A security-systems integrator fits its own patrol software to machines it buys in, and leases them to parks, campuses and operators of large machine rooms. It needs a wheeled security patrol robot that walks a guard's round by day and night, on paving and indoors, and returns to charge by itself. It must pass doors, turn in narrow aisles and look over the bonnets of parked cars. Passers-by will push at its top, and anyone standing beside it must be able to stop it.

The integrator's software is tuned to one 16-line lidar, 107 mm across, 83 mm high and 0.87 kg. Its 48 V dock touches the robot's nose with a tongue 200 mm wide, on two level contacts 149 and 198 mm above the ground.

The maker is a small robot builder with a sheet-metal and machining shop. It cannot pay for hardened injection moulds, and its deburring trough takes nothing longer than 400 mm.

| Need | Target or limit |
|---|---|
| Volume | 100 a year |
| Length × width × height | at most 750 × 550 × 1350 mm |
| Mass | at most 70 kg |
| Patrol on one charge | 8 h at a mean of 120 W |
| Speed on the level | at least 5 km/h |
| Slope, to climb and to park on | 15° |
| Turning on the spot | within a 1.3 m circle |
| Ground clearance, standing level | at least 80 mm |
| Door sill | 12 mm, all wheels keeping contact |
| Camera | at least 1000 mm up; 320° round; horizon to 80° up; able to carry a 0.1 kg thermal core |
| Lidar view | at least 270° of the circle |
| Weather | IP54 |
| Emergency stop | ISO 13850, in reach of a standing person |
| Build cost | at most €12,000 |

## Design

**What the round asks of the machine**

I set a mass budget of 60 kg. On 15° its weight pulls with 60 × 9.81 × sin 15° = 152 N. With about 13 N of rolling drag, two driven wheels of 127 mm radius need 165 × 0.127 / 2 = 10.5 N m each. A parked wheel must hold 9.7 N m.

A front wheel stands on about 190 N: 108 N of spring load, and an estimated 8.5 kg of wheel and motor. A rear wheel stands on about 100 N. For kerbs I take about three times that, 600 and 300 N.

**Turning in an aisle**

1. *Two driven wheels in front, two omni wheels behind.* Four plain tyres would scrub. Dragging the rear pair sideways takes 200 N × 0.7 × 0.388 m = 54 N m, while the front motors give 2 × 12 / 0.127 × 0.198 = 37 N m at their rating. Castors of the same 260 mm size with 40 mm of trail need two swing circles of 340 mm, more than the 550 mm allowed. Omni wheels let the tail slide, and the robot turns about the middle of its front axle.

2. *Gearless hub motors.* Geared motors in the chassis would need jointed, sealed shafts to sprung wheels. An outer-rotor motor in the rim gives 12 N m rated and 30 N m peak. A 16 N m spring-applied brake fits inside its stator carrier.

3. *Each omni wheel has twelve large rollers and twelve pairs of small ones.* They alternate on twelve cast stainless brackets. Large rollers lift out singly, since they wear.

**Keeping four wheels down**

4. *Parallel arms in front.* On a single 75 mm arm, 30 N m of motor torque would add or remove 400 N at the wheel, against 108 N of spring load. Two level arms, 58 mm apart, keep that torque out of the spring. The wheel rises 20 mm and drops 12.

5. *A steel plate carries the arm pins.* The tyre's middle lies 48 mm outside the arms, so 600 N gives 29 N m, shared by two pins; with the pull along the arms, each seat takes 16 N m. In a 3 mm aluminium side the edge pressure would be 16,000 × 6 / (16 × 3²) = 667 MPa. A 6 mm S355 plate with 5.2 mm of seat brings it to 222 MPa. Hard braking over a kerb adds to that: the pressure has to be worked out against the yield of plate and pin, then tested. The pins' 304 must be bought cold-drawn, since annealed it yields at about 210 MPa; if the pressure is still too high, the plate must be thicker.

6. *A 20 mm hollow axle, clamped on a flat.* 600 N × 36.8 mm over 598 mm³, with flat and bore taken out, is 37 MPa in C45. The cable leaves through the bore.

7. *Double wishbones behind.* They give 70 × sin 13° = 15.7 mm each way. The dampers hang on overhung 10 mm pins: 351 N × 39.3 mm / 98 mm³ = 140 MPa. I accept the overhang because it leaves the wheel's space free.

**A box round the battery**

8. *A welded 5052 chassis.* It has an 8 mm floor, 3 mm sides and a 6 mm top frame. It is 260 mm wide in front, 320 round the battery and 168 between the rear linkages. The battery lies low between the axles, with 40 mm on each side for cables. Motor drivers and converter shed heat into the floor, the computer into the rear panel; there is no fan.

9. *Formed ABS shells.* Injection moulds are ruled out, and laid-up fibreglass costs hours per piece. At 100 a year a forming tool and a router serve the cost aim. They ask for draft, 4° on the flanks, and edges without sharp lips.

**Two sensors that both want the top**

10. *Lidar in the mast, camera above it.* A lidar on the nose loses the rear half of its view, and one over the camera blocks the look upward. So the mast is cut at 670 mm and bridged by two plates and three 10 mm struts. The rear strut and the harness share a 36 mm wide bridge.

11. *Tempered steel for the lidar plates.* About 136 N backward at 1.1 m lifts the front wheels (589 N × 0.255 m / 1.1 m, the centre of mass being an estimate). That puts 65 N m / 0.078 m = 830 N into the rear strut. Beside the cable hole the plate sees 830 × 18 / 68 = 220 MPa, above the yield of 5052 even before any shock. I use 42CrMo4 at 32 HRC. The 75 × 3 mm tube itself sees about 9 MPa.

12. *Steppers and spur gears aim the camera.* Pan has 17:68 teeth: 0.06 × 0.7 × 4 = 0.17 N m before losses, rated at 0.14. Tilt has 17:73: 0.025 × 0.7 × 4.3 = 0.075 N m, rated at 0.07. A thermal core centred 43 mm from the tilt axis asks 0.1 × 9.81 × 0.043 = 0.042 N m. A slip ring carries the turret's cable without twist and closes the spindle's bore against rain.

**Cables that flex, and a stop that needs no software**

13. Each motor is fed by the driver on the far side, so its 9 mm cable moves in an arch with bends of five diameters. Five cables climb the mast and pass the lidar inside the bridge.

14. The stop button sits on the back of the head, 1007 mm up. One contact cuts contactor, driver torque and brake supply; the controller reads the other. A keyed switch frees the brakes for pushing. Turned, it feeds them past the stop button, which then can't set them; this stays open until that feed too runs through a stop contact.

**Making**

- Chassis and tail: laser-cut, folded, TIG-welded, powder-coated. Small sheets are tumbled; large ones are to get 0.3 mm chamfers on their outer edges, which aren't in the model yet.
- Arms, hangers, wishbones, uprights: milled 6061, anodised.
- Rims, wheel covers, hubs, pins, axles: turned.
- Roller brackets: investment-cast; 24 a robot repay a wax die.
- Rollers: natural rubber, compression-moulded on nylon cores.
- Deck, rear cover, under-shell: formed ABS, routed, painted.
- Head, lidar and turret covers, shell brackets: sintered PA12, which needs no tool.
- Gears: turned and hobbed.
- Bought: motor sets, brakes, tyres, dampers, bearings, battery, computer, drivers, sensors, seals.

**Assembly and service**

1. Weld and coat the chassis; fit lamp, contacts, sonars and skirts.
2. Fit arm plates, linkages, dampers and finished wheels.
3. Install drivers, converter, computer, power board and battery.
4. Add mast socket, lower tube, tail, under-shell and electronics tray.
5. Lower the deck over the tube; fit rear cover and collar.
6. Stack lidar cage, upper tube and head; close the covers.

For service, six screws free the rear cover. Tray and battery then lift out through the deck's window.

**Check against the brief**

- Volume: met by the choice of processes; nothing needs a hardened mould.
- Size: met, about 672 × 482 × 1200 mm.
- Mass: not shown yet. 60 kg is a budget against the 70 allowed; the pieces have to be added up, with the larger battery.
- Patrol time: missed so far. 48 × 20 / 120 = 8.0 h has no reserve for cold or ageing; to be tested. Either takes it below 8 h, so a battery of more than 20 Ah must go in, a taller one, since the top frame's opening passes none wider. How much more, and whether that fits under the electronics tray, has to be worked out; it costs mass and cable space.
- Speed: met, 760°/s gives 6.1 km/h.
- Slope: torque and brakes suffice. Climbing asks a friction of about 0.6 at the front tyres, and parking nose up about 0.55, so wet ground is to be tested. If they slip there, they need a grippier tread or more weight on them.
- Turning: met, 1.12 m over the rear rollers.
- Clearance: met, 98 mm under the drain valves. It falls to about 76 under the nose with the front fully sprung.
- Sill: the wheels can rise 20 mm in front and 15.7 behind, and drop 12 and 15.7; to be tested. Rolling off at speed, before the body sinks, the front ones may need all 12; a drop of 10 would leave them 2 mm in the air. At full drop their springs are still 1.5 mm short of slack and press with 1.5 × 8 = 12 N, besides the wheel's own weight.
- Camera: height and angles met. The axis is 1153 mm up, with 355° round and −10 to 90° in tilt. The thermal core is missed so far: its moment is within the rating, but its mount is still to be laid out. The ball's front must get a seat for it, clear of lens and yoke, and the moment be worked out again from there.
- Lidar: met, about 303°. The bridge hides 39° behind, and each side strut 9°.
- Pushes at the top: missed so far. The mast holds, but about 70 N forward at 1.1 m tips the robot over its front wheels (589 × 0.133 / 1.1). This is its weak side, and is to be tested. A fall could hurt someone, so front wheels and nose must move forward into the 78 mm of length still free, and the mast must come down towards the camera's 1000 mm. What push it then stands from any side has to be worked out; slope grip suffers a little, and the turning circle grows to as much as 1.27 m of the 1.3 allowed. Load also moves to the rear wheels, so all four springs must be chosen anew, or the tail sinks too low to take the sill. The model below has neither this change nor the larger battery nor the thermal core's seat, and all three hold up its release, this one first; so does the keyed brake feed.
- IP54: foam seams, gutters and drains are provided; to be tested, as is heat without a fan.
- Stop: height and circuit are laid out for ISO 13850, except the keyed brake feed. The circuit's performance level has to be worked out; to be tested.
- Dock: contacts at 149 and 198 mm. They lie 30 mm behind the tyres' front, and the tongue passes between tyres 340 mm apart. Docking unaided is to be tested with the integrator's software.
- Cost: not costed; a priced parts list, with hours, has to be set against the €12,000 before release. Formed shells, printed covers and stock steppers serve it.

design.py (build123d, millimetres) builds the pieces and their assembly, and ends with product, the parts list, where each made piece names the folder of its shop programs. Part 1 of 4:

FILE: design.py
"""Wheeled security patrol robot: two hub motors, two omni wheels, a lidar mast and a pan-tilt camera. The nose points to -x."""
import functools
import math

from build123d import *


# ---------------------------------------------------------------- main sizes
WHEELBASE = 388
DRIVE_R, DRIVE_Y = 127, 198  # radius, half track
OMNI_R, OMNI_Y = 130, 212
MAST_X, TUBE_D, TUBE_WALL = 11, 75, 3
TILT_Z, BALL_R = 1153.5, 46.5
CLEARANCE, FRAME_TOP = 100, 294
SIDES = (-1, 1)  # left, right
PITCH = {2: 0.4, 2.5: 0.45, 3: 0.5, 4: 0.7, 5: 0.8, 6: 1, 8: 1.25}  # ISO coarse threads
PASS = {2: 2.4, 2.5: 2.9, 3: 3.4, 4: 4.5, 5: 5.5, 6: 6.6, 8: 9}  # their clearance holes
X, Y, Z = Vector(1, 0, 0), Vector(0, 1, 0), Vector(0, 0, 1)
CUT, KEEP = Mode.SUBTRACT, Mode.INTERSECT


# ---------------------------------------------------------------- features that many pieces use
def polar(r, angle):
    return r * math.cos(math.radians(angle)), r * math.sin(math.radians(angle))


def circle_of(r, count, start=0):
    return [polar(r, start + k * 360 / count) for k in range(count)]


def corners(dx, dy, x=0, y=0):
    return [(x + i * dx / 2, y + j * dy / 2) for i in SIDES for j in SIDES]


def both_sides(half):
    """A plan outline from its half at +y."""
    return [(p[0], -p[1], *p[2:]) for p in half] + [p for p in half[::-1] if p[1]]


def facing(at, way, across=None):
    """The place at a point, with z along way."""
    return Plane(origin=at, z_dir=way, x_dir=across).location


def outline(points):
    """A face from corners (u, v) or (u, v, radius)."""
    runs = []
    for before, here, after in zip(points[-1:] + points[:-1], points, points[1:] + points[:1]):
        p = Vector(*here[:2])
        if len(here) < 3 or not here[2]:
            runs.append([p])
            continue
        a, b = (Vector(*before[:2]) - p).normalized(), (Vector(*after[:2]) - p).normalized()
        half = math.acos(a.dot(b)) / 2
        leg = here[2] / math.tan(half)
        runs.append([p + a * leg, p + (a + b).normalized() * (here[2] / math.sin(half) - here[2]), p + b * leg])
    edges = []
    for run, following in zip(runs, runs[1:] + runs[:1]):
        if len(run) == 3:
            edges.append(Edge.make_three_point_arc(*run))
        if (run[-1] - following[0]).length > 1e-6:
            edges.append(Edge.make_line(run[-1], following[0]))
    face = Face(Wire(edges))
    return face if face.normal_at().Z > 0 else -face


def prism(points, start, end, along="z"):
    """An outline extruded from start to end: (x, y) along z, (x, z) along y, (y, z) along x."""
    plane, way = {"z": (Plane.XY.offset(start), Z), "y": (Plane.XZ.offset(-start), Y), "x": (Plane.YZ.offset(start), X)}[along]
    with BuildPart() as solid:
        with BuildSketch(plane):
            add(outline(points))
        extrude(amount=end - start, dir=way)
    return solid.part


def turned(profile):
    """A profile (r, z) revolved about z."""
    with BuildPart() as solid:
        with BuildSketch(Plane.XZ):
            add(outline(profile))
        revolve(axis=Axis.Z)
    return solid.part


def oblong(dx, dy, r=0, x=0, y=0):
    return [(x + i * dx / 2, y + j * dy / 2, r) for i, j in ((-1, -1), (1, -1), (1, 1), (-1, 1))]


def block(x0, x1, y0, y1, z0, z1):
    return Solid.make_box(abs(x1 - x0), abs(y1 - y0), abs(z1 - z0), Plane((min(x0, x1), min(y0, y1), min(z0, z1))))


def rod(d, at, way, length):
    return Solid.make_cylinder(d / 2, length, Plane(origin=at, z_dir=way))


def ring(bore, d, z0, z1):
    return turned([(bore / 2, z0), (d / 2, z0), (d / 2, z1), (bore / 2, z1)])


def sleeve(bore, d, z0, z1, c=0.5):
    """The profile of a bush or pin whose outer edges have a lead-in."""
    return [(bore / 2, z0), (d / 2 - c, z0), (d / 2, z0 + c), (d / 2, z1 - c), (d / 2 - c, z1), (bore / 2, z1)]


def hole(at, way, d, depth, tap=0, ream=False, sink=0):
    """A drilled hole; tap is the depth of its thread, sink the diameter of its countersink."""
    return {"at": Vector(at), "way": Vector(way), "d": d, "depth": depth, "tap": tap, "ream": ream, "sink": sink}


def tapped(spots, z, size, depth, way=-Z, blind=False):
    return [hole((x, y, z), way, size, depth + 3 * PITCH[size] * blind, tap=depth) for x, y in spots]


def passing(spots, z, size, depth, way=-Z, sunk=False):
    return [hole((x, y, z), way, PASS[size], depth + 1, sink=round(2.24 * size + 0.04, 1) * sunk) for x, y in spots]


def drilled(holes):
    """What the drills and taps take out, points included."""
    solids = []
    for h in holes:
        r = (h["d"] - PITCH[h["d"]]) / 2 if h["tap"] else h["d"] / 2
        mouth = [(h["d"] / 2, -1), (h["d"] / 2, h["tap"]), (r, h["tap"])] if h["tap"] else [(r, -1)]
        if h["sink"]:
            mouth = [(h["sink"] / 2, -1), (h["sink"] / 2, 0), (r, h["sink"] / 2 - r)]
        solids.append(facing(h["at"], h["way"]) * turned([(0, -1), *mouth, (r, h["depth"]), (0, h["depth"] + 0.6 * r)]))
    return solids


def shifted(points, by, closed=True):
    """A polyline moved to its left, corner radii following."""
    out = []
    for k, here in enumerate(points):
        p = Vector(*here[:2])
        a = (p - Vector(*points[k - 1][:2])).normalized()
        b = (Vector(*points[(k + 1) % len(points)][:2]) - p).normalized()
        if not closed:
            a, b = (b if k == 0 else a), (a if k == len(points) - 1 else b)
        q = p + Z.cross(a + b) * (by / (1 + a.dot(b)))
        radius = here[2] if len(here) > 2 else 0
        out.append((q.X, q.Y, radius and max(radius - by * math.copysign(1, a.cross(b).Z), 0.5)))
    return out


# ---------------------------------------------------------------- body shells
SHELL = 3
SHELL_DRAFT, SEAM, STEEP = 4, 0.8, {"deck": 1.12, "cover": 1.06}  # the edge walls are that much thicker than the top
# Rows: x, height of the middle, (y, z) of each crease, (y, z) of the foot, bulge of the flank.
DECK_ROWS = [(-100, 378, 62, 375, 150, 322, 5), (-50, 381, 76, 379, 180, 318, 5), (0, 383, 90, 381, 200, 317, 6), (70, 383, 104, 380, 210, 315, 7),
             (150, 379, 116, 376, 218, 310, 10), (230, 378, 128, 375, 224, 303, 12), (320, 378, 140, 374, 229, 295, 14)]
COVER_ROWS = [(60, 391, 92, 389, 102, 387, 214, 322, 7), (110, 390, 104, 388, 114, 385, 215, 325, 8), (170, 396, 112, 394, 122, 391, 216, 324, 8),
              (230, 418, 114, 416, 125, 412, 220, 320, 10), (295, 453, 114, 451, 128, 446, 223, 314, 16), (350, 455, 110, 453, 126, 448, 207, 316, 16),
              (410, 453, 102, 452, 117, 448, 171, 345, 11), (450, 452, 96, 453, 108, 448, 142, 365, 6), (500, 460, 88, 465, 101, 454, 122, 378, 3),
              (550, 472, 76, 480, 89, 466, 106, 388, 2)]
# Trim lines seen from above: x, half width, corner radius, height of the edge there.
DECK_PLAN = [(-93, 97, 14, 363), (-17, 183, 70, 326), (130, 208, 400, 314), (310, 223, 0, 301)]
COVER_PLAN = [(69, 108, 25, 381), (124, 190, 45, 341), (312, 220, 30, 322), (424, 133, 120, 405), (499, 104, 14, 452), (550, 0, 70, 461)]
TRAY_PLAN = [(-92, 96, 12, 363), (-16, 182, 70, 326), (130, 207, 400, 314), (311, 221, 16, 312), (436, 126, 0, 414)]
FRONT_BEVEL = [(70.7, 107.5, 10, 383), (900, 521, 0, 383)]  # the sheet takes no sharp lip here
TAIL_BEVEL = [(0, 160, 0, 462), (447, 160, 0, 462), (550, 0, 70, 462)]  # nor at the tail
RIM, RIM_T = 1.4, 2.9  # what the router leaves of the formed flange, and its thickness
COVER_TRIM = shifted(both_sides([p[:3] for p in COVER_PLAN]), -2.4)
# Lower edges of the white shells, seen from the side: x, z, radius.
DECK_EDGE = [(-130, 363), (-88, 363, 10), (-20, 325, 90), (250, 305.7, 100), (330, 305.7)]
COVER_EDGE = [(40, 322), (310, 322, 30), (368, 359, 100), (424, 405, 25), (468, 409, 6), (494, 452, 3), (600, 468)]
TRAY_EDGE = [(-130, 363), (-88, 363, 10), (-20, 325, 90), (250, 305.7, 100), (295, 305.7, 5), (306, 322, 6), (314, 324.6, 30), (368, 359, 100), (436, 414.8)]
TRAY_BELLY = [(-130, 349), (-84, 349, 10), (-20, 314, 90), (230, FRAME_TOP + 0.15, 200), (307, FRAME_TOP + 0.15, 10), (330, 316, 30), (372, 351, 50), (470, 435)]
TRAY_END, DECK_END = 404, 292
BELT = [(-53, 133, 6), (90, 135, 8), (117, 162, 8), (270, 162, 0)]  # the wall that stands on the chassis
NOSE_LAMP_Y, NOSE_LAMP_Z = 43, 346
DECK_WINDOW = [(88, 108, 10), (117, 150, 10), (266, 150, 8), (266, 184, 8), (340, 184, 0)]  # tray and battery come out here
TRAY_WINDOW = [(-47, 102, 6), (92, 102, 6), (104, 119, 6), (264, 119, 6), (286, 66, 6), (420, 66, 0)]


def flowing(rows, count):
    """Rows at even steps, on curves that pass through the given ones without overshoot."""
    steps = [b[0] - a[0] for a, b in zip(rows, rows[1:])]
    rates = [[(v - u) / h for u, v in zip(a, b)] for a, b, h in zip(rows, rows[1:], steps)]
    slopes = [rates[0], *([2 * p * q / (p + q) if p * q > 0 else 0 for p, q in zip(a, b)] for a, b in zip(rates, rates[1:])), rates[-1]]
    out = []
    for i in range(count):
        s, k = i * sum(steps) / (count - 1), 0
        while k < len(steps) - 1 and s > steps[k]:
            s, k = s - steps[k], k + 1
        t, h = s / steps[k], steps[k]
        out.append([(1 + 2 * t) * (1 - t) ** 2 * a + t * (1 - t) ** 2 * h * p + t * t * (3 - 2 * t) * b + t * t * (t - 1) * h * q
                    for a, b, p, q in zip(rows[k], rows[k + 1], slopes[k], slopes[k + 1])])
    return out


def crowned(rows, inset, count):
    """A loft with a crowned top, creases and bulging flanks, inset below its outer face."""
    rails = []
    for x, middle, *sizes, bulge in flowing(rows, count):
        points = [Vector(x, 0, middle), *(Vector(x, y, z) for y, z in zip(sizes[::2], sizes[1::2]))]
        points.insert(-1, (points[-2] + points[-1]) / 2 + X.cross(points[-1] - points[-2]).normalized() * bulge)
        rails.append(points)
    sections = []
    for i, points in enumerate(rails):
        chords = [(b - a).normalized() for a, b in zip(points, points[1:])]
        flank = (points[-1] - points[-3]).normalized()
        turn = lambda way, about: about * (2 * way.dot(about)) - way
        arriving = [Y, turn(Y, chords[0]), *chords[1:-2], flank, turn(flank, chords[-1])]
        leaving = [Y, *chords[1:-2], turn(flank, chords[-2]), flank, turn(flank, chords[-1])]
        right = []
        for k, (p, a, b) in enumerate(zip(points, arriving, leaving)):
            along = rails[min(i + 1, count - 1)][k] - rails[max(i - 1, 0)][k]
            m, n = along.cross(a).normalized(), along.cross(b).normalized()
            move = (m + n) * (-inset / (1 + m.dot(n)))
            right.append(p + move - along * (move.X / along.X))
        right.append(Vector(right[-1].X, right[-1].Y + 8, 270 - inset))
        left = [Vector(p.X, -p.Y, p.Z) for p in right]
        edges = [Edge.make_three_point_arc(left[1], right[0], right[1]), Edge.make_line(left[-1], right[-1])]
        for half in (right, left):
            edges += [*(Edge.make_line(a, b) for a, b in zip(half[1:-4], half[2:-3])), Edge.make_three_point_arc(*half[-4:-1]), Edge.make_line(*half[-2:])]
        sections.append(Wire(edges))
    return Solid.make_loft(sections)


def drafted(plan, inset, lean=SHELL_DRAFT, z0=275, z1=490):
    """A plan outline that leans in as it rises."""
    points, heights = both_sides([p[:3] for p in plan]), [p[3] for p in both_sides(plan)]
    with BuildPart() as solid:
        for z in (z0, z1):
            with BuildSketch(Plane.XY.offset(z)):
                moved = [shifted(points, inset + (z - h) * math.tan(math.radians(lean)))[k] for k, h in enumerate(heights)]
                add(outline([(*p[:2], q[2]) for p, q in zip(moved, shifted(points, inset))]))
        loft(ruled=True)
    return solid.part


def trimmed(plan):
    return prism(both_sides([p[:3] for p in plan]), 250, 500)


def below(edge, lift=0, reach=300):
    """All that lies under a line of the side view."""
    line = shifted(edge, lift, closed=False)
    return prism([(line[0][0], 240), (line[-1][0], 240), *line[::-1]], -reach, reach, "y")


@functools.cache
def deck_body(inset):
    with BuildPart() as deck:
        add(crowned(DECK_ROWS, inset, 12))
        add(drafted(DECK_PLAN, RIM + STEEP["deck"] * inset), mode=KEEP)
        add(below([(-112, 344), (-78, 384, 12), (-40, 400), (340, 400)], -STEEP["deck"] * inset), mode=KEEP)  # the brow over the lamps
    return deck.part


@functools.cache
def cover_body(inset):
    with BuildPart() as cover:
        add(crowned(COVER_ROWS, inset, 26))
        add(drafted(COVER_PLAN, RIM + STEEP["cover"] * inset), mode=KEEP)
        add(drafted(TAIL_BEVEL, 2.5 * inset, 66, 300, 480), mode=KEEP)
        add(drafted(FRONT_BEVEL, 1.6 * inset, 50, 310, 485), mode=KEEP)
    return cover.part


def sharp(part, top):
    """The edges below that height where two faces meet at more than 35 degrees."""
    faces = part.faces()
    pairs = [(edge, [face.normal_at(edge @ 0.5) for face in faces if any(edge.is_same(e) for e in face.edges())]) for edge in part.edges()]
    return [edge for edge, normals in pairs if len(normals) == 2 and normals[0].get_angle(normals[1]) > 35 and max((edge @ t).Z for t in (0, 1)) < top]


@functools.cache
def tray_body(inset):
    radius = SHELL + 1 - inset
    with BuildPart() as chin:
        add(drafted([(TRAY_PLAN[0][0], 89, 0, 363), (0, 100, 0, 363)], RIM - 0.2 + inset, -SHELL_DRAFT, z1=357))
        add(below([(-110, 335), (-38, 298, 10), (10, 298)], inset), mode=CUT)
        add(prism(shifted([(-30, 290), (30, 290), (130, 370), (-130, 370)], inset), -120, -20, "x"), mode=KEEP)
        fillet([e for e in sharp(chin.part, 360) if e.center().X < -21 and e.center().Z < 356], radius)
    with BuildPart() as wing:
        add(drafted(TRAY_PLAN, RIM + inset, -SHELL_DRAFT, z1=430))
        add(below(TRAY_BELLY, inset), mode=CUT)
        fillet([e for e in sharp(wing.part, 425) if e.center().X < 425], radius)
    with BuildPart() as belt:
        add(drafted([(*p, FRAME_TOP) for p in BELT], inset, -SHELL_DRAFT, FRAME_TOP + max(inset, 0.05), 345))
        fillet([e for e in sharp(belt.part, 300) if e.center().X < BELT[-1][0] - 5], radius)
    with BuildPart() as tray:
        add([wing.part, belt.part, chin.part])
    return tray.part


@functools.cache
def shell_seat(shell, x, y):
    """Where a screw's head lies on a white shell, and the way it faces."""
    point, normal = max({"deck": deck_body, "cover": cover_body}[shell](0).find_intersection_points(Axis((x, y, 0), Z)), key=lambda hit: hit[0].Z)
    return point, normal


SHELL_SCREWS = {"front": ("deck", -28, 112), "middle": ("deck", 158, 201), "rear": ("cover", 320, 172), "tail": ("cover", 414, 109), "seam": ("cover", 94, 75)}


def shell_holes(shell):
    seats = [shell_seat(on, x, s * y) for on, x, y in SHELL_SCREWS.values() if on == shell for s in SIDES]
    return [hole(point, -normal, 5, SHELL + 1) for point, normal in seats]


def make_deck():
    with BuildPart() as deck:
        add(below(DECK_EDGE, RIM_T))
        add(trimmed(DECK_PLAN), mode=KEEP)
        add(deck_body(0))
        add(below(DECK_EDGE), mode=CUT)
        add(deck_body(SHELL), mode=CUT)
        add(block(DECK_END, 400, -300, 300, 250, 450), mode=CUT)
        add(trimmed(DECK_WINDOW), mode=CUT)
        add(rod(TUBE_D + 3, (MAST_X, 0, 350), Z, 60), mode=CUT)
        add(drilled(shell_holes("deck")), mode=CUT)
    return deck.part


def make_rear_cover():
    with BuildPart() as cover:
        add([below(COVER_EDGE, RIM_T), crowned(DECK_ROWS, -SEAM - RIM_T, 12)])
        add(prism(COVER_TRIM, 250, 500), mode=KEEP)
        add(cover_body(0))
        add(below(COVER_EDGE), mode=CUT)
        add(cover_body(SHELL), mode=CUT)
        add(crowned(DECK_ROWS, -SEAM, 12), mode=CUT)
        add(drilled(shell_holes("cover")), mode=CUT)
    return cover.part


TAPE = (3, 1.2)  # closed-cell foam, drawn free; the seam squeezes it by a third


def tape_band(plan, inset, width=TAPE[0]):
    points = both_sides([p[:3] for p in plan])
    return prism(shifted(points, inset), 250, 500) - prism(shifted(points, inset + width), 250, 500)


def make_deck_seal():
    with BuildPart() as seal:
        add(tape_band(DECK_PLAN, 1.3))
        add([block(DECK_END, 600, -300, 300, 250, 500), below(DECK_EDGE, -TAPE[1])], mode=CUT)
        add(below(DECK_EDGE), mode=KEEP)
    return seal.part


def make_cover_seal():
    with BuildPart() as seal:
        add([below(COVER_EDGE), crowned(DECK_ROWS, -SEAM, 12)])
        add(tape_band(COVER_PLAN, 0.5), mode=KEEP)
        add([block(TRAY_END, 600, -300, 300, 250, 500), below(COVER_EDGE, -TAPE[1]), crowned(DECK_ROWS, TAPE[1] - SEAM, 12)], mode=CUT)
    return seal.part


CORNER_SEAL_Y = 212


def make_corner_seal():
    """Fills the corner where deck, rear cover and under shell meet."""
    with BuildPart() as seal:
        add(block(DECK_END, COVER_EDGE[1][0], -7, 7, 300, COVER_EDGE[1][1]))
        add(below(TRAY_EDGE, -SEAM), mode=CUT)
    return seal.part


def make_under_shell():
    with BuildPart() as tray:
        add(trimmed(TRAY_PLAN))
        add(below(TRAY_EDGE, -SEAM - RIM_T), mode=CUT)
        add(tray_body(0))
        add(below(TRAY_EDGE, -SEAM), mode=KEEP)
        add(tray_body(SHELL), mode=CUT)
        add(block(TRAY_END, 500, -300, 300, 250, 450), mode=CUT)
        add(trimmed(TRAY_WINDOW), mode=CUT)
        add(drilled(under_shell_holes()), mode=CUT)
    return tray.part


# ---------------------------------------------------------------- chassis: a TIG-welded box
PANEL, BEND_R, FLOOR, FRAME = 3, 3, 8, 6
EDGE_BREAK = 0.3  # on the outer edges of sheets too large to tumble
FLOOR_TOP, FRAME_LOW = CLEARANCE + FLOOR, FRAME_TOP - FRAME
NOSE_X, TAIL_X, FRONT_Y, WAIST_Y, REAR_Y = -82, 453, 130, 160, 84
CHASSIS_PLAN = [(NOSE_X, FRONT_Y), (91, FRONT_Y), (118, WAIST_Y), (258, WAIST_Y), (296, REAR_Y), (TAIL_X, REAR_Y)]
FACET_LOW, FACET_TOP = 15, 27
FRONT_LINE, REAR_LINE = ([(x + s * FACET_LOW, FLOOR_TOP), (x, FLOOR_TOP + FACET_LOW), (x, FRAME_LOW - FACET_TOP), (x + s * FACET_TOP, FRAME_LOW)] for x, s in ((NOSE_X, 1), (TAIL_X, -1)))
HATCH = [(86, 108, 5), (101, 121, 5), (255, 121, 5), (268, 108, 5), (286, 67, 5), (416, 67, 6)]
FRONT_WINDOW = oblong(114, 160, 6, 11)
# Two parallel arms carry each drive wheel, so that its torque does not work the spring
PIVOT_X, PIVOT_Z, ARM_L, FRONT_TRAVEL = 66, (165, 223), 75, (-12, 20)  # it drops by a whole door sill
ARM_PLATE_SCREWS = [(PIVOT_X, 138), (PIVOT_X, sum(PIVOT_Z) / 2), (-62, 200)]
FRONT_EYES = (-42, 120), (-42, 225)  # x, z of the front damper's eyes
MOTOR_CABLE, BORE_RISE = 9, 1.5  # the cable lies that far above the axle's middle
CABLE_WAY, CABLE_WAY_AT = (46, 18), (1, DRIVE_R + 7)  # it rises and falls in this slot
LAMP_Z, LAMP_STUDS, CONTACT_Z = 237, 60, (198, 149)
CONTACT, CONTACT_SCREWS, INSULATOR_SCREWS, INSULATOR_SPIGOT = (150, 16, 8), 60, 35, 16
POD_AT, POD_WAY, POD_SCREWS = Vector(NOSE_X + 14, 0, FRAME_LOW - 13), Vector(-1, 0, 1).normalized(), 29
SONAR_AT, LEAD_PORT = (231, 119), 8  # a small plug passes that hole
SKIRT_X, SKIRT_SCREWS, SKIRT_Z = 188, 50, 279
HANDLE_SCREWS, HANDLE_FOOT = [(s * 58.5, 135) for s in SIDES], 8  # y, z on the rear panel
FLOOR_DRAINS, DRAIN_HOLE = [(-56, 0), (426, 0)], 8
# Where the units inside stand
BATTERY, BATTERY_X = (150, 234, 142), 177
BATTERY_STUDS = [(BATTERY_X + s * 83, 0) for s in SIDES]
CHOCK_SCREWS = [(83, 66), (83, 96)]
UNITS = {"Motor driver": (96, 66, 34), "Converter": (74, 70, 32), "Contactor": (62, 40, 58), "Router": (90, 62, 26), "Ethernet switch": (106, 60, 24), "Attitude sensor": (50, 26, 16)}
FLOOR_UNITS = [("Motor driver", 19, -35, 0), ("Motor driver", 3, 35, 0), ("Converter", 372, -31, 0), ("Contactor", 357, 35.5, 90)]
TRAY_UNITS = [("Router", 230, -62, -90), ("Ethernet switch", 230, 62, -90)]
COMPUTER, COMPUTER_AT, COMPUTER_SOCKETS, SOCKET_PITCH = (56, 130, 110), Vector(TAIL_X - PANEL - 1, 0, 198), -44, 16  # its heat leaves through the rear panel
COMPUTER_SCREWS = corners(100, 80, 0, COMPUTER_AT.Z)
IMU_AT = (20, 72)
BOARDS = {"Power board": (64, 120), "Controller board": (84, 112), "Head board": (66, 66)}
POWER_BOARD_AT, CONTROLLER_AT = (301, 0), (155, 0)
BUFFERS, BUFFER = corners(88, 272, 170), 15
MAST_PLATE_SCREWS = [(x, s * 91) for x in (-34, 20, 74) for s in SIDES]
SOCKET_SCREWS = circle_of(47, 4, 45)
BRACKET_FEET, FOOT = {"front": (-22, 116), "middle": (158, 146), "rear": (245, 146)}, (18, 10)  # a foot's width and height
FOOT_SCREWS, FOOT_POCKET = {"front": (14, 28), "middle": (-14, 14), "rear": (-14, 11)}, (8, 70)  # a screw pocket's width and height
TAIL_SCREWS = [(x, s * 76) for x in (352, 398) for s in SIDES]
TRAY_Z, TRAY_T = FRAME_TOP + SHELL + BUFFER, 5


def unit_screws(name, x=0, y=0, turn=0):
    return [(x + dx, y + dy) for dx, dy in circle_of(UNITS[name][0] / 2 - 5, 2, turn)]


def board_screws(name, at=(0, 0)):
    return corners(BOARDS[name][0] - 9, BOARDS[name][1] - 9, *at)


def foot_screws():
    return [(x + dx, s * y) for name, (x, y) in BRACKET_FEET.items() for dx in FOOT_SCREWS[name] for s in SIDES]


def under_shell_holes():
    lamps = [hole(nose_lamp(s).position, -nose_lamp(s).z_axis.direction, 10.5, SHELL + 1) for s in SIDES]
    return lamps + [hole((x, y, FRAME_TOP + SHELL), -Z, 5, SHELL + 1) for x, y in foot_screws() + BUFFERS]


def nose_lamp(side):
    x = TRAY_PLAN[0][0] + RIM - 0.2 + (TRAY_PLAN[0][3] - NOSE_LAMP_Z) * math.tan(math.radians(SHELL_DRAFT))
    return Pos(x, side * NOSE_LAMP_Y, NOSE_LAMP_Z) * Rot(0, -90 - SHELL_DRAFT, 0)


def with_bends(line):
    """The corners of a panel's face with their radii; the metal lies to its left."""
    turns = [(b[0] - a[0]) * (c[1] - b[1]) - (b[1] - a[1]) * (c[0] - b[0]) for a, b, c in zip(line, line[1:], line[2:])]
    return [line[0], *((*p, BEND_R + PANEL * (t > 0)) for p, t in zip(line[1:], turns)), line[-1]]


def bent(line):
    return with_bends(line) + shifted(with_bends(line), PANEL, closed=False)[::-1]


def chassis_outline(back):
    side = with_bends(CHASSIS_PLAN[::-1])[::-1]
    return both_sides([(NOSE_X + back, FRONT_Y), *side[1:-1], (TAIL_X - back, REAR_Y)])


def floor_holes():
    chocks = [(BATTERY_X + i * x, j * y) for x, y in CHOCK_SCREWS for i in SIDES for j in SIDES]
    return (tapped(BATTERY_STUDS, FLOOR_TOP, 6, FLOOR) + tapped(chocks + [p for unit in FLOOR_UNITS for p in unit_screws(*unit)], FLOOR_TOP, 4, FLOOR)
            + tapped(board_screws("Power board", POWER_BOARD_AT), FLOOR_TOP, 3, FLOOR) + [hole((*at, FLOOR_TOP), -Z, DRAIN_HOLE, FLOOR + 1) for at in FLOOR_DRAINS])


def make_floor():
    with BuildPart() as floor:
        add(prism(chassis_outline(FACET_LOW - 1), CLEARANCE, FLOOR_TOP))
        add(drilled(floor_holes()), mode=CUT)
    return floor.part


def top_frame_holes():
    return tapped(MAST_PLATE_SCREWS, FRAME_TOP, 5, FRAME) + tapped(foot_screws() + BUFFERS + TAIL_SCREWS, FRAME_TOP, 4, FRAME)


def make_top_frame():
    with BuildPart() as frame:
        with BuildSketch(Plane.XY.offset(FRAME_LOW)):
            add(outline(chassis_outline(FACET_TOP - 1)))
            add([outline(both_sides(HATCH)), outline(FRONT_WINDOW)], mode=CUT)
        extrude(amount=FRAME)
        add(drilled(top_frame_holes()), mode=CUT)
    return frame.part


def side_nuts():
    return ARM_PLATE_SCREWS + [(WHEELBASE + x, z) for x, z in MOUNT_SCREWS]


def make_right_panel():
    holes = [*((*at, END_WASHER_D + 1.5) for at in ARM_PLATE_PINS), *((*at, CLINCH[0]) for at in side_nuts()), (*SONAR_AT, 10.5),
             *((SKIRT_X + s * SKIRT_SCREWS, SKIRT_Z, PASS[3]) for s in SIDES)]
    with BuildPart() as panel:
        add(prism(bent(CHASSIS_PLAN[::-1]), FLOOR_TOP, FRAME_LOW))
        add(prism(FRONT_LINE + REAR_LINE[::-1], 0, 200, "y"), mode=KEEP)
        with BuildSketch(Plane.XZ):
            for x, z, d in holes:
                with Locations((x, z)):
                    Circle(d / 2)
            with Locations(CABLE_WAY_AT):
                SlotOverall(*CABLE_WAY, rotation=90)
        extrude(amount=-200, mode=CUT)
    return panel.part


def mirrored(part):
    with BuildPart() as other:
        add(part.mirror(Plane.XZ))
    return other.part


def make_left_panel():
    return mirrored(make_right_panel())


def make_front_panel():
    holes = [(0, LAMP_Z, 10), *((s * LAMP_STUDS, LAMP_Z, PASS[4]) for s in SIDES), *((y, z, d) for z in CONTACT_Z for y, d in ((0, INSULATOR_SPIGOT + 0.5), (-INSULATOR_SCREWS, PASS[3]), (INSULATOR_SCREWS, PASS[3])))]
    with BuildPart() as panel:
        add(prism(bent(FRONT_LINE[::-1]), PANEL - FRONT_Y, FRONT_Y - PANEL, "y"))
        add([rod(d, (NOSE_X - 1, y, z), X, 5) for y, z, d in holes], mode=CUT)
        add([rod(d, POD_AT + Y * y + POD_WAY, -POD_WAY, 5) for y, d in ((0, LEAD_PORT), (-POD_SCREWS, PASS[3]), (POD_SCREWS, PASS[3]))], mode=CUT)
    return panel.part


def make_rear_panel():
    with BuildPart() as panel:
        add(prism(bent(REAR_LINE), PANEL - REAR_Y, REAR_Y - PANEL, "y"))
        add([rod(d, (TAIL_X + 1, y, z), -X, 5) for spots, d in ((HANDLE_SCREWS, CLINCH[0]), (COMPUTER_SCREWS, PASS[4])) for y, z in spots], mode=CUT)
    return panel.part


def make_cable_seal():
    with BuildPart() as seal:
        with BuildSketch():
            with Locations((CABLE_WAY_AT[1] - DRIVE_R - BORE_RISE, 0)):
                RectangleRounded(CABLE_WAY[0] + 5, CABLE_WAY[1] + 18, 4)
                SlotOverall(CABLE_WAY[0] - 2, 0.4, mode=CUT)  # two lips that part round the moving cable
            Circle(MOTOR_CABLE / 2, mode=CUT)
        extrude(amount=2)
    return seal.part


def contact_holes():
    return passing([(s * CONTACT_SCREWS, 0) for s in SIDES], CONTACT[2], 4, CONTACT[2], sunk=True) + [hole((0, 0, 0), Z, 3, 6, tap=5)]


def make_charging_contact():
    with BuildPart() as contact:
        with BuildSketch():
            SlotOverall(*CONTACT[:2])
        extrude(amount=CONTACT[2])
        add(drilled(contact_holes()), mode=CUT)
    return contact.part


INSULATOR_T, CONTACT_POST = 7, 15


def make_contact_insulator():
    with BuildPart() as insulator:
        with BuildSketch():
            SlotOverall(CONTACT[0] + 14, CONTACT[1] + 8)
        extrude(amount=INSULATOR_T + 2)
        fillet(insulator.edges().group_by(Axis.Z)[-1], 2)
        with BuildSketch(Plane.XY.offset(INSULATOR_T)):
            SlotOverall(CONTACT[0] + 0.6, CONTACT[1] + 0.6)
        extrude(amount=3, mode=CUT)
        add(rod(INSULATOR_SPIGOT, (0, 0, 0), -Z, 5))  # leads the terminal post through the panel
        add(rod(7, (0, 0, -5), Z, 20), mode=CUT)
        add([rod(5, (s * CONTACT_SCREWS, 0, INSULATOR_T), -Z, 5) for s in SIDES] + [rod(4, (s * INSULATOR_SCREWS, 0, 0), Z, 5.8) for s in SIDES], mode=CUT)
    return insulator.part


POD_FRONT, POD_TOP, NOSE_CAMERA, NOSE_CAMERA_Z = NOSE_X + 1, 290, (8, 22, 12), 280


def make_sensor_pod():
    low = FRAME_LOW - FACET_TOP
    with BuildPart() as pod:
        add(prism([(POD_FRONT, low + 3), (POD_FRONT + 2, low + 3), (NOSE_X + 25.5, low + 25.5), (NOSE_X + 25.5, POD_TOP), (POD_FRONT, POD_TOP, 1.5)], -38, 38, "y"))
        add(prism(oblong(NOSE_CAMERA[1] + 0.3, NOSE_CAMERA[2] + 0.3, 4, 0, NOSE_CAMERA_Z), POD_FRONT, POD_FRONT + NOSE_CAMERA[0] + 0.5, "x"), mode=CUT)
        add([rod(2.3, POD_AT + Y * s * POD_SCREWS, POD_WAY, 9) for s in SIDES] + [rod(10.5, POD_AT, POD_WAY, 9)], mode=CUT)
        add(prism(oblong(NOSE_CAMERA[1] + 6, NOSE_CAMERA[2] + 6, 5, 0, NOSE_CAMERA_Z - 1.5), POD_FRONT, POD_FRONT + 1.2, "x"), mode=CUT)  # the bezel
    return pod.part


def make_sonar_pad():
    with BuildPart() as pad:
        with BuildSketch():
            RectangleRounded(44, 32, 11)
            Circle(5.3, mode=CUT)
        extrude(amount=4)
    return pad.part


def make_side_skirt():
    def swell(inset):
        with BuildPart() as solid:
            for y, half, low in ((WAIST_Y, 103, 267), (WAIST_Y + 12 - inset, 100, 270)):
                with BuildSketch(Plane.XZ.offset(-y)):
                    add(outline(shifted([(-half, FRAME_TOP - 0.6), (18 - half, low, 14), (half - 18, low, 14), (half, FRAME_TOP - 0.6)], inset)))
            loft()
        return solid.part

    with BuildPart() as skirt:
        add(swell(0))
        add(swell(2.5), mode=CUT)
        add([rod(8, (s * SKIRT_SCREWS, WAIST_Y, SKIRT_Z), Y, 10) for s in SIDES])
        add([rod(2.3, (s * SKIRT_SCREWS, WAIST_Y, SKIRT_Z), Y, 9) for s in SIDES], mode=CUT)
    return skirt.part


def make_battery_chock():
    x, y = BATTERY[0] / 2 + 0.5, BATTERY[1] / 2 + 0.5
    with BuildPart() as chock:
        with BuildSketch(Plane.XY.offset(-2.5)):
            add(outline([(x, 57, 2), (x + 15, 57, 2), (x + 15, y + 7, 4), (x - 20, y + 7, 2), (x - 20, y, 2), (x, y, 3)]))
            with Locations(*CHOCK_SCREWS):
                Circle(2.5, mode=CUT)
        extrude(amount=5)
    return chock.part


def make_battery_bar():
    with BuildPart() as bar:
        with BuildSketch():
            RectangleRounded(181, 50, 5)
            with Locations(*[(x - BATTERY_X, y) for x, y in BATTERY_STUDS]):
                Circle(PASS[6] / 2, mode=CUT)
        extrude(amount=5)
    return bar.part


def make_battery_pad():
    return prism(oblong(140, 48, 4), 0, 2)


def electronics_tray_holes():
    return tapped([p for unit in TRAY_UNITS for p in unit_screws(*unit)], TRAY_T, 4, TRAY_T) + tapped(board_screws("Controller board", CONTROLLER_AT), TRAY_T, 3, TRAY_T)


def make_electronics_tray():
    with BuildPart() as tray:
        with BuildSketch():
            lugs = [p for x, y in BUFFERS if y > 0 for p in ((x - 10, 117, 3), (x - 10, y + 9, 8), (x + 10, y + 9, 8), (x + 10, 117, 3))]
            add(outline(both_sides([(110, 117, 3), *lugs, (262, 117, 5)])))
            with Locations(*BUFFERS):
                Circle(PASS[4] / 2, mode=CUT)
        extrude(amount=TRAY_T)
        add(drilled(electronics_tray_holes()), mode=CUT)
    return tray.part


def pad_place(name, side=1):
    """Under a shell's screw, with z outward."""
    shell, x, y = SHELL_SCREWS[name]
    point, normal = shell_seat(shell, x, side * y)
    return facing(point - normal * (SHELL + 0.2), normal)


def insert_pad(name, side=1):
    return pad_place(name, side) * turned([(0, -17), (5.5, -17, 4), (5.5, -1), (4.5, 0), (0, 0)])


def insert_seat(name, side=1):
    return pad_place(name, side) * rod(5, (0, 0, 0), -Z, 9)


def pad_web(name, root, length, width):
    """A web that tapers from a section on the plane root to a pad with the seat of a threaded insert."""
    knee = Plane((pad_place(name) * Pos(0, 0, -9)).position, root.x_dir, root.z_dir)
    with BuildPart() as web:
        for plane, size in ((root, (length, width)), (knee, (12, 10))):
            with BuildSketch(plane):
                RectangleRounded(*size, 3.5)
        loft()
        add(insert_pad(name))
        add(insert_seat(name), mode=CUT)
    return web.part


def shell_bracket(name):
    (x, y), screws, (width, high), z = BRACKET_FEET[name], FOOT_SCREWS[name], FOOT, FRAME_TOP + SHELL
    first, last = {"front": (-9, 34), "middle": (-20, 20), "rear": (-21, 19)}[name]
    with BuildPart() as bracket:
        add(prism(oblong(last - first, width, 3.5, x + (first + last) / 2, y), z, z + high))
        if name == "middle":  # it reaches out sideways, over the under shell's belt
            add([block(x - 9, x + 9, y - width / 2, y + width / 2, z, z + 27), pad_web(name, Plane((x, y + width / 2, z + 17), X, Y), 17, 19)])
        else:
            length = width if name == "front" else last - first
            add(pad_web(name, Plane((x + first + length / 2, y, z + high)), length, width))
        add([rod(PASS[4], (x + dx, y, z), Z, high) for dx in screws], mode=CUT)
        with BuildSketch(Plane.XY.offset(z + high)), Locations(*[(x + dx, y) for dx in screws]):
            Circle(FOOT_POCKET[0] / 2)
            if name == "rear":  # its web leans over the screws, so their pockets are open to the inner side
                Rectangle(FOOT_POCKET[0], width, align=(Align.CENTER, Align.MAX))
        extrude(amount=FOOT_POCKET[1], mode=CUT)
    return bracket.part


def make_right_front_bracket():
    return shell_bracket("front")


def make_left_front_bracket():
    return mirrored(shell_bracket("front"))


def make_right_middle_bracket():
    return shell_bracket("middle")


def make_left_middle_bracket():
    return mirrored(shell_bracket("middle"))


def make_right_rear_bracket():
    return shell_bracket("rear")


def make_left_rear_bracket():
    return mirrored(shell_bracket("rear"))


SEAM_HALF, SEAM_X, SEAM_LAND, SEAM_SEAL = 96, DECK_WINDOW[0][0] + 0.3, SHELL + 2.1, (6.5, 3)  # the foam's width and free height


def make_seam_bar():
    """A channel bonded over the edge of the deck's window: it holds the rear cover's front down on a foam strip."""
    with BuildPart() as slot:
        add(block(0, SEAM_X, -120, 120, 360, 400))
        add(crowned(DECK_ROWS, -0.2, 12), mode=KEEP)
        add(crowned(DECK_ROWS, SHELL + 0.2, 12) - crowned(DECK_ROWS, 2 * SHELL, 12), mode=CUT)
    with BuildPart() as bar:
        add(block(SEAM_X - SEAM_SEAL[0] - 0.5, SEAM_X + 4, -SEAM_HALF, SEAM_HALF, 368, 400))
        add(crowned(COVER_ROWS, SEAM_LAND, 26), mode=KEEP)
        add(slot.part, mode=CUT)
        add([insert_pad("seam", s) for s in SIDES])
        add([insert_seat("seam", s) for s in SIDES], mode=CUT)
    return bar.part


def make_seam_seal():
    with BuildPart() as seal:
        add(block(SEAM_X - SEAM_SEAL[0], SEAM_X, -SEAM_HALF, SEAM_HALF, 360, 400))
        add(crowned(COVER_ROWS, SEAM_LAND - SEAM_SEAL[1], 26), mode=KEEP)
        add(crowned(COVER_ROWS, SEAM_LAND, 26), mode=CUT)
    return seal.part


TAIL_Y, CREASE_Z, CREASE = 90, 320, 7  # below the crease the cheeks lean in by that angle
CHEEK_LINE = [(TAIL_Y, 430), *((TAIL_Y + y, CREASE_Z - (BEND_R + PANEL) * math.tan(math.radians(CREASE / 2)) + z) for y, z in ((0, 0), polar(60, 270 - CREASE)))]
CHEEK_TIP = 309  # the cheek's upper edge follows the under shell down to here
CHEEK_SEAL = 9  # the width of the tape over that edge
TAIL_SIDE = [(335, FRAME_TOP), (430, FRAME_TOP), (446, 271), (483, 330), (462, 370), (481.5, 425.6)]
TAIL_TAPER = [(260, 81.3), (281, 81.3), (291, 83.4), (298, 83.4), (CREASE_Z, TAIL_Y - PANEL), (440, TAIL_Y - PANEL)]  # z and half the width of the back
TAIL_LID = [(TRAY_END + 4, 391.9), *(p[:2] for p in COVER_EDGE[3:6]), (544.5, 459.6)]
TAIL_LID_HALF = [(136, 125), (125, 109), (109, 92), (91, 0)]  # half the width at both ends of each flat
LID_SCREWS = (24, 35)
TAIL_CONTROLS, CONTROL_HOLE = {"Power button": -24, "Brake switch": 24, "Charging socket": 56, "Service socket": -56}, 16.2  # IEC 60947-5-1 size D16


def control_place(name):
    (x0, z0), (x1, z1) = TAIL_SIDE[3:5]
    return facing(((x0 + x1) / 2, TAIL_CONTROLS[name], (z0 + z1) / 2), (z1 - z0, 0, x0 - x1), Y)


def make_tail_back():
    with BuildPart() as back:
        add(prism(bent(TAIL_SIDE), PANEL - TAIL_Y, TAIL_Y - PANEL, "y"))
        add(prism(oblong(200, 2 * HATCH[-1][1], 6, HATCH[-1][0] - 100), FRAME_TOP, FRAME_TOP + PANEL), mode=CUT)
        add([rod(5, (x, y, FRAME_TOP), Z, PANEL) for x, y in TAIL_SCREWS], mode=CUT)
        add([control_place(name) * rod(CONTROL_HOLE, (0, 0, 1), -Z, 5) for name in TAIL_CONTROLS], mode=CUT)
        add(prism([(y, z) for z, y in both_sides(TAIL_TAPER)], 300, 500, "x"), mode=KEEP)
    return back.part


def make_right_tail_cheek():
    belly = shifted([*TRAY_BELLY[4:7], (TRAY_END + 4, 381.8)], -SEAM, closed=False)
    top = [(478, TAIL_SIDE[-1][1]), *with_bends(TAIL_LID)[2::-1], *belly[:0:-1], (CHEEK_TIP, FRAME_TOP + 0.8)]
    flat = prism([(CHEEK_TIP, FRAME_TOP), *with_bends(TAIL_SIDE)[1:], *top], TAIL_Y - PANEL, TAIL_Y, "y")
    hinge, allowance = Axis((0, TAIL_Y - PANEL - BEND_R, CREASE_Z), -X), 0.5
    with BuildPart() as cheek:
        add(flat)
        split(bisect_by=Plane.XY.offset(CREASE_Z))
        revolve(cheek.faces().sort_by(Axis.Z)[0], hinge, CREASE)
        add((Pos(0, 0, allowance) * flat & block(300, 500, 0, 100, 250, CREASE_Z)).rotate(hinge, CREASE))
    return cheek.part


def make_left_tail_cheek():
    return mirrored(make_right_tail_cheek())


def make_cheek_seal():
    """On the under shell's belly, over the upper edge of a cheek."""
    with BuildPart() as seal:
        add(block(CHEEK_TIP - 2, TRAY_END, -CHEEK_SEAL / 2, CHEEK_SEAL / 2, FRAME_TOP, 400))
        add(below(TRAY_BELLY), mode=KEEP)
        add(below(TRAY_BELLY, -TAPE[1]), mode=CUT)
    return seal.part


def lid_face(k):
    """The top of one flat of the lid, from its front corner."""
    (x0, z0), (x1, z1) = TAIL_LID[k:k + 2]
    return Plane((x0, 0, z0), (x1 - x0, 0, z1 - z0), (z0 - z1, 0, x1 - x0)).offset(PANEL)


def tail_lid_holes():
    return [hole(lid_face(1).from_local_coords((u, s * (TAIL_Y + 10), 0)), -lid_face(1).z_dir, 3, PANEL, tap=PANEL) for s in SIDES for u in LID_SCREWS]


def tail_lid_blank():
    with BuildPart() as lid:
        add(prism(bent(TAIL_LID), -TAIL_LID_HALF[0][0], TAIL_LID_HALF[0][0], "y"))
        for k, (front, rear) in enumerate(TAIL_LID_HALF):
            end = math.dist(*TAIL_LID[k:k + 2]) - 4
            with BuildSketch(lid_face(k)):
                add(outline(both_sides([(200, 150), (4, 150), (4, front), *([(end, rear), (190, rear)] if rear else [(end - 2, 0, 62)])])))
            extrude(amount=80, both=True, mode=CUT)
    return lid.part


def make_tail_lid():
    return with_holes(tail_lid_blank(), tail_lid_holes())


def make_tail_seal():
    """Between the end of the under shell and the front edge of the lid, from wall to wall."""
    (x, z), half = TAIL_LID[0], TAIL_LID_HALF[0][0] + 10
    with BuildPart() as seal:
        add(prism([(TRAY_END, z - 15), (x + 2, z - 10), (x + 2, z + 5), (TRAY_END, z)], -half, half, "y"))
        add(tape_band(COVER_PLAN, -4, 7.5) - below(COVER_EDGE, TAPE[1]), mode=CUT)  # its ends are notched for the cover's rim
    return seal.part


def make_lid_seal():
    """Round the lid's edge, against the inside of the rear cover."""
    with BuildPart() as seal:
        add(tape_band(COVER_PLAN, 2.5, 16))
        add(below(COVER_EDGE, 0.7), mode=KEEP)
        add([block(0, TAIL_LID[0][0] + 1, -300, 300, 250, 500), below(COVER_EDGE, -1.3), tail_lid_blank(), block(0, 484, -TAIL_Y, TAIL_Y, 250, 430)], mode=CUT)
    return seal.part


def make_right_tail_bracket():
    foot = lid_face(1).location * Pos(0, TAIL_Y + 10, 0)
    with BuildPart() as bracket:
        add([foot * prism(oblong(36, 16, 4, 22), 0, 5), pad_web("tail", Plane(foot * Pos(12, 0, 5)), 15, 15)])
        add([foot * rod(PASS[3], (u, 0, 0), Z, 5) for u in LID_SCREWS], mode=CUT)
    return bracket.part


def make_left_tail_bracket():
    return mirrored(make_right_tail_bracket())


def bare_board(name):
    with BuildPart() as board:
        with BuildSketch():
            Rectangle(*BOARDS[name])
            with Locations(*board_screws(name)):
                Circle(1.6, mode=CUT)
        extrude(amount=1.6)
    return board.part


def make_power_board():
    return bare_board("Power board")


def make_controller_board():
    return bare_board("Controller board")


def make_head_board():
    with BuildPart() as board:
        add(bare_board("Head board"))
        add(rod(PORT_D, (0, 0, 0), Z, 2), mode=CUT)  # the mast's cables come up here, and are plugged from above
    return board.part


# ---------------------------------------------------------------- suspension
ARM_W, ARM_Y, ARM_R, FORK = 22, 150, 13, (12, 19)  # the fork's width and depth
FRONT_SWING, SWING = [round(math.degrees(math.asin(lift / ARM_L)), 2) for lift in FRONT_TRAVEL], 13  # 13 degrees are 16 mm at a rear wheel
AXLE_D, AXLE_FLAT, CAP_SCREWS, CAP_T = 20, 8, 18, 10
HANGER_LOW, HANGER_FOOT = 0.5 - AXLE_FLAT, 14  # the cap lands on the axle's flat, not on the hanger, so that it clamps
SHAFT_D, PIN_D, ARM_PIN_HOLE, EYE_W = 16, 10, 9.97, 10
HANGER_X, TONGUE = PIVOT_X - ARM_L, (28, FORK[0] - 2.2)  # width, thickness
HANGER_EYE, HANGER_PINS = (FRONT_EYES[0][0], FRONT_EYES[0][1] - DRIVE_R), [(HANGER_X, z - DRIVE_R) for z in PIVOT_Z]
HANGER_TOP, CLEVIS_FLOOR = HANGER_PINS[1][1] + 11, HANGER_EYE[0] + 11.5
HANGER_OUTLINE = [(HANGER_EYE[0] - 10, HANGER_EYE[1] - 10, 9), (-38, HANGER_EYE[1] - 10, 9), (-28, HANGER_LOW, 6), (27, HANGER_LOW, 3), (27, HANGER_FOOT, 6),
                  (HANGER_X + TONGUE[0] / 2, HANGER_FOOT, 6), (HANGER_X + TONGUE[0] / 2, HANGER_TOP, 11), (HANGER_X - TONGUE[0] / 2, HANGER_TOP, 11),
                  (HANGER_X - TONGUE[0] / 2, HANGER_FOOT + 10, 10), (-28, HANGER_FOOT), (-28, HANGER_EYE[1] + 10, 6), (HANGER_EYE[0] - 10, HANGER_EYE[1] + 10, 9)]
HANGER_HOLES = [hole((s * CAP_SCREWS, HANGER_LOW, 0), Y, 6, 16, tap=13) for s in SIDES]
CAP_HOLES = passing([(s * CAP_SCREWS, 0) for s in SIDES], CAP_T, 6, CAP_T)
ARM_PLATE_T, ARM_PLATE_PINS, END_WASHER_D = 6, [*((PIVOT_X, z) for z in PIVOT_Z), FRONT_EYES[1]], 22
ARM_PLATE_Y = FRONT_Y + ARM_PLATE_T
ARM_PLATE_OUTLINE = [(49, 128, 6), (83, 128, 6), (83, 239, 16), (-50, 239, 14), (-76, 196, 8), (-58, 185, 8), (-42, 209, 10), (49, 209, 14)]
ARM_PLATE_HOLES = [hole((*at, ARM_PLATE_T), -Z, SHAFT_D, ARM_PLATE_T + 1, ream=True) for at in ARM_PLATE_PINS]
SEAT, STUD_TAP = 0.3 - ARM_PLATE_T, (5, 8.5)  # pins and studs are drawn from the plate's outer face
SEAT_PROFILE = [(0, SEAT), (SHAFT_D / 2 - 0.5, SEAT), (SHAFT_D / 2 + 0.02, SEAT + 0.5), (SHAFT_D / 2 + 0.02, 0), (12, 0)]
PIVOT_NECK, STUD_NECK = ARM_Y - ARM_W / 2 - 1.1 - ARM_PLATE_Y, ARM_Y - EYE_W / 2 - 0.2 - ARM_PLATE_Y
PIVOT_L, STUD_L = PIVOT_NECK + ARM_W + 2.2, STUD_NECK + EYE_W + 0.4
PIVOT_PROFILE = [*SEAT_PROFILE, (12, PIVOT_NECK), (SHAFT_D / 2, PIVOT_NECK), *sleeve(0, SHAFT_D, 0, PIVOT_L)[3:]]
STUD_PROFILE = [*SEAT_PROFILE, (12, STUD_NECK - 6), (7, STUD_NECK), (PIN_D / 2, STUD_NECK), *sleeve(0, PIN_D, 0, STUD_L)[3:]]
INNER_Y, OUTER_Y, WISHBONE_Z, WISHBONE_T = 97, 167, (110, 170), 18
MOUNT_HALF, UPRIGHT_HALF, LEG = 41, 31, 14
REAR_EYE_Z, SPACERS = 225, (20, 24)
REAR_DAMPER_X = WHEELBASE - MOUNT_HALF - SPACERS[1] - EYE_W / 2 - 0.3
INNER_PIN_PROFILE, DAMPER_PIN_PROFILE = sleeve(0, PIN_D, 0, 2 * (MOUNT_HALF + LEG), 1), sleeve(0, PIN_D, 0, 130, 1)  # ground bar, h6 in H7
MOUNT_SCREWS, CLINCH = corners(50, 58, 0, 169), (8.7, 11, 4)  # M6 clinch nut: shank, body, height
LINK = OUTER_Y - INNER_Y
WISHBONE_OUTLINE = [(y, x, *r) for x, y, *r in both_sides([(20, MOUNT_HALF + 1.1, 8), (-9, MOUNT_HALF + 1.1), (-9, MOUNT_HALF + LEG), (14, MOUNT_HALF + LEG, 20), (LINK - 16, UPRIGHT_HALF + LEG, 20),
                                                           (LINK + 9, UPRIGHT_HALF + LEG), (LINK + 9, UPRIGHT_HALF + 1.1), (LINK - 21, UPRIGHT_HALF + 1.1, 8)])]
WISHBONE_WINDOW = oblong(44, 15, 7.4, 0, LINK / 2 - 0.5)

WISHBONE_HOLES = [hole((half + LEG, y, 0), -X, PIN_D + 2, 2 * (half + LEG) + 1, ream=True) for y, half in ((0, MOUNT_HALF), (LINK, UPRIGHT_HALF))]
MOUNT_OUT, MOUNT_WEB = INNER_Y - REAR_Y, 8
MOUNT_BORES = [(MOUNT_OUT, z) for z in (*WISHBONE_Z, REAR_EYE_Z)]
MOUNT_OUTLINE = [(0, CLEARANCE), *[p for _, z in MOUNT_BORES for p in ((MOUNT_WEB, z - 10), (MOUNT_OUT + 9, z - 10), (MOUNT_OUT + 9, z + 10), (MOUNT_WEB, z + 10))][1:-1], (0, REAR_EYE_Z + 10)]
MOUNT_HOLES = ([hole((-MOUNT_HALF, z, out), X, PIN_D, 2 * MOUNT_HALF + 1, ream=True) for out, z in MOUNT_BORES] + passing(MOUNT_SCREWS, MOUNT_WEB, 6, MOUNT_WEB)
               + tapped([(0, z) for z in WISHBONE_Z], 0, 4, MOUNT_OUT - 4, Z) + tapped([(0, REAR_EYE_Z)], MOUNT_OUT + 9, 4, 5))
UPRIGHT_T, UPRIGHT_H, STUB_D = 20, 80, 17
UPRIGHT_HOLES = ([hole((-UPRIGHT_HALF, z, 0), X, PIN_D, 2 * UPRIGHT_HALF + 1, ream=True) for z in WISHBONE_Z]
                 + [hole((0, OMNI_R, UPRIGHT_T / 2), -Z, STUB_D, UPRIGHT_T + 1, ream=True)] + [hole((0, z + 10 * s, 0), -Y * s, 4, 6, tap=6) for s, z in zip(SIDES, WISHBONE_Z)])


def with_holes(solid, holes):
    with BuildPart() as piece:
        add(solid)
        add(drilled(holes), mode=CUT)
    return piece.part


def end_taps(z0, z1, size, depth):
    return tapped([(0, 0)], z0, size, depth, Z, blind=True) + tapped([(0, 0)], z1, size, depth, blind=True)


def make_swing_arm():
    with BuildPart() as arm:
        with BuildSketch():
            with Locations((-ARM_L / 2, 0)):
                SlotCenterToCenter(ARM_L, 2 * ARM_R)
            for x, d in ((0, SHAFT_D + 2), (-ARM_L, PIN_D + 2)):
                with Locations((x, 0)):
                    Circle(d / 2, mode=CUT)
        extrude(amount=ARM_W / 2, both=True)
        add(block(-ARM_L - ARM_R, FORK[1] - ARM_L, -ARM_R, ARM_R, -FORK[0] / 2, FORK[0] / 2), mode=CUT)
    return arm.part


def make_axle_hanger():
    with BuildPart() as hanger:
        with BuildSketch():
            add(outline(HANGER_OUTLINE))
            with Locations((0, -10)):
                SlotCenterToCenter(20, AXLE_D, rotation=90, mode=CUT)
            with Locations(HANGER_EYE, *HANGER_PINS):
                Circle(ARM_PIN_HOLE / 2, mode=CUT)
        extrude(amount=ARM_W / 2, both=True)
        add([block(-60, 30, HANGER_FOOT, HANGER_TOP, s * TONGUE[1] / 2, s * ARM_W) for s in SIDES], mode=CUT)
        add(block(-60, CLEVIS_FLOOR, HANGER_EYE[1] - 10, HANGER_TOP, -EYE_W / 2 - 0.5, EYE_W / 2 + 0.5), mode=CUT)
        add(drilled(HANGER_HOLES), mode=CUT)
    return hanger.part


def make_axle_cap():
    with BuildPart() as cap:
        with BuildSketch():
            RectangleRounded(54, ARM_W, 3)
        extrude(amount=CAP_T)
        add(drilled(CAP_HOLES), mode=CUT)
    return cap.part


def make_arm_plate():
    with BuildPart() as plate:
        with BuildSketch():
            add(outline(ARM_PLATE_OUTLINE))
            with Locations(*ARM_PLATE_SCREWS):
                Circle(PASS[6] / 2, mode=CUT)
        extrude(amount=ARM_PLATE_T)
        add(drilled(ARM_PLATE_HOLES), mode=CUT)
    return plate.part


def make_pivot_pin():
    return with_holes(turned(PIVOT_PROFILE), end_taps(SEAT, PIVOT_L, *STUD_TAP))


END_WASHER_HOLES = passing([(0, 0)], 5, 5, 5, sunk=True)


def make_end_washer():
    return with_holes(rod(END_WASHER_D, (0, 0, 0), Z, 5), END_WASHER_HOLES)


def make_damper_stud():
    return with_holes(turned(STUD_PROFILE), end_taps(SEAT, STUD_L, *STUD_TAP))


def make_wishbone():
    with BuildPart() as wishbone:
        with BuildSketch():
            add(outline(WISHBONE_OUTLINE))
            add(outline(WISHBONE_WINDOW), mode=CUT)
        extrude(amount=WISHBONE_T / 2, both=True)
        add(prism(oblong(LINK + 18, WISHBONE_T, 8, LINK / 2), -70, 70, "x"), mode=KEEP)
        add(drilled(WISHBONE_HOLES), mode=CUT)
    return wishbone.part


def make_wishbone_mount():
    return with_holes(prism([p[::-1] for p in MOUNT_OUTLINE], -MOUNT_HALF, MOUNT_HALF, "x"), MOUNT_HOLES)


def make_inner_pin():
    return turned(INNER_PIN_PROFILE)


def make_damper_pin():
    return turned(DAMPER_PIN_PROFILE)


def make_upright():
    return with_holes(block(-UPRIGHT_HALF, UPRIGHT_HALF, CLEARANCE, CLEARANCE + UPRIGHT_H, -UPRIGHT_T / 2, UPRIGHT_T / 2), UPRIGHT_HOLES)


# ---------------------------------------------------------------- drive wheel; z runs outward from the tyre's middle
RIM_R, RIM_BORE_R, RIM_HALF, COVER_R, COVER_FACE = 93, 81, 22, 96.5, 27
COVER_SCREWS = circle_of(87, 8, 85)
RIM_PROFILE = [(RIM_BORE_R + 0.5, -RIM_HALF), *sleeve(0, 2 * RIM_R, -RIM_HALF, RIM_HALF, 1)[1:-1], (RIM_BORE_R + 0.5, RIM_HALF), (RIM_BORE_R, RIM_HALF - 0.5), (RIM_BORE_R, 0.5 - RIM_HALF)]
RIM_HOLES = [h for s in SIDES for h in tapped(COVER_SCREWS, s * RIM_HALF, 4, 9, -Z * s, blind=True)]
SPIGOT_R, SPIGOT_Z = RIM_BORE_R - 0.09, RIM_HALF - 2.5
GRIP, SLIP = 0.006, 0.005  # on the radius: one ring of a bearing is pressed (M7, k5), the other slides (g6)
COVER_GRIP, HUB_GRIP = 0.015, 0.01  # P7 and N7: the wheels' aluminium seats still grip when warm; their bearings are 2RS, of clearance C3
BEARING_Z, PRELOAD_GAP = 23.8, 0.8  # the outer bearing, and the wave washer behind it
OUTER_COVER_PROFILE = [(0, BEARING_Z + 12.3), (16, BEARING_Z + 12.3), (16, BEARING_Z + 12), (20 - COVER_GRIP, BEARING_Z + 12), (20 - COVER_GRIP, SPIGOT_Z + 0.5), (20.5, SPIGOT_Z), (SPIGOT_R - 0.5, SPIGOT_Z), (SPIGOT_R, SPIGOT_Z + 0.5), (SPIGOT_R, RIM_HALF), (COVER_R, RIM_HALF),
                       (COVER_R, COVER_FACE, 3), (81.5, COVER_FACE, 2), (72, 40, 12), (17, 40), (17, 40.6), (0, 40.6)]
OUTER_COVER_POCKETS = [(25, 76, 24), (25, 72, 29.5), (25, 66, 35)]  # radii and floor
INNER_COVER_PROFILE = [(18, -34), (21.5, -34), (22, -33.5), (22, -29), (42, -29), (48, -COVER_FACE), (COVER_R, -COVER_FACE, 3), (COVER_R, -RIM_HALF), (SPIGOT_R, -RIM_HALF), (SPIGOT_R, -20.5),
                       (SPIGOT_R - 0.5, -20), (26.5, -20), (26.5, -7.5), (26, -7), (21.5, -7), (21 - COVER_GRIP, -7.5), (21 - COVER_GRIP, -25), (16, -25), (16, -27), (17.5, -27), (17.5, -33.5)]
BRAKE_FLAT, BRAKE_FLAT_Z = 24, -13  # the brake disc rides on two flats
AXLE_END, AXLE_BORE, KEY_Z = -60, 10, 16.5
CABLE_SLOT, CABLE_SLOT_Z, CABLE_SLOT_FLOOR = (14, AXLE_BORE + 0.4), -1.5, BORE_RISE + 0.5
FLAT_Z, SHOULDER_Z = [ARM_Y - DRIVE_Y + s * (ARM_W / 2 + 0.2) for s in SIDES], BEARING_Z - PRELOAD_GAP
AXLE_PROFILE = [(0, AXLE_END - 1), (9.5, AXLE_END - 1), (10 - SLIP, AXLE_END - 0.5), (10 - SLIP, -13), (12.5, -13), (12.5, 10),
                (10.02, 10), (10.02, SHOULDER_Z - 0.3), (9.7, SHOULDER_Z), (8.5 - SLIP, SHOULDER_Z), (8.5 - SLIP, 34.5), (8, 35), (0, 35)]
AXLE_HOLES = [hole((0, BORE_RISE, AXLE_END - 1), Z, AXLE_BORE, 4 - AXLE_END)]
STATOR_BORE_R, STATOR_R, STACK, SLOTS, MAGNETS, WEB_Z = 56, 73.5, 28, 27, 30, (10, 15)
BOND = 0.06  # the gap that retaining compound fills
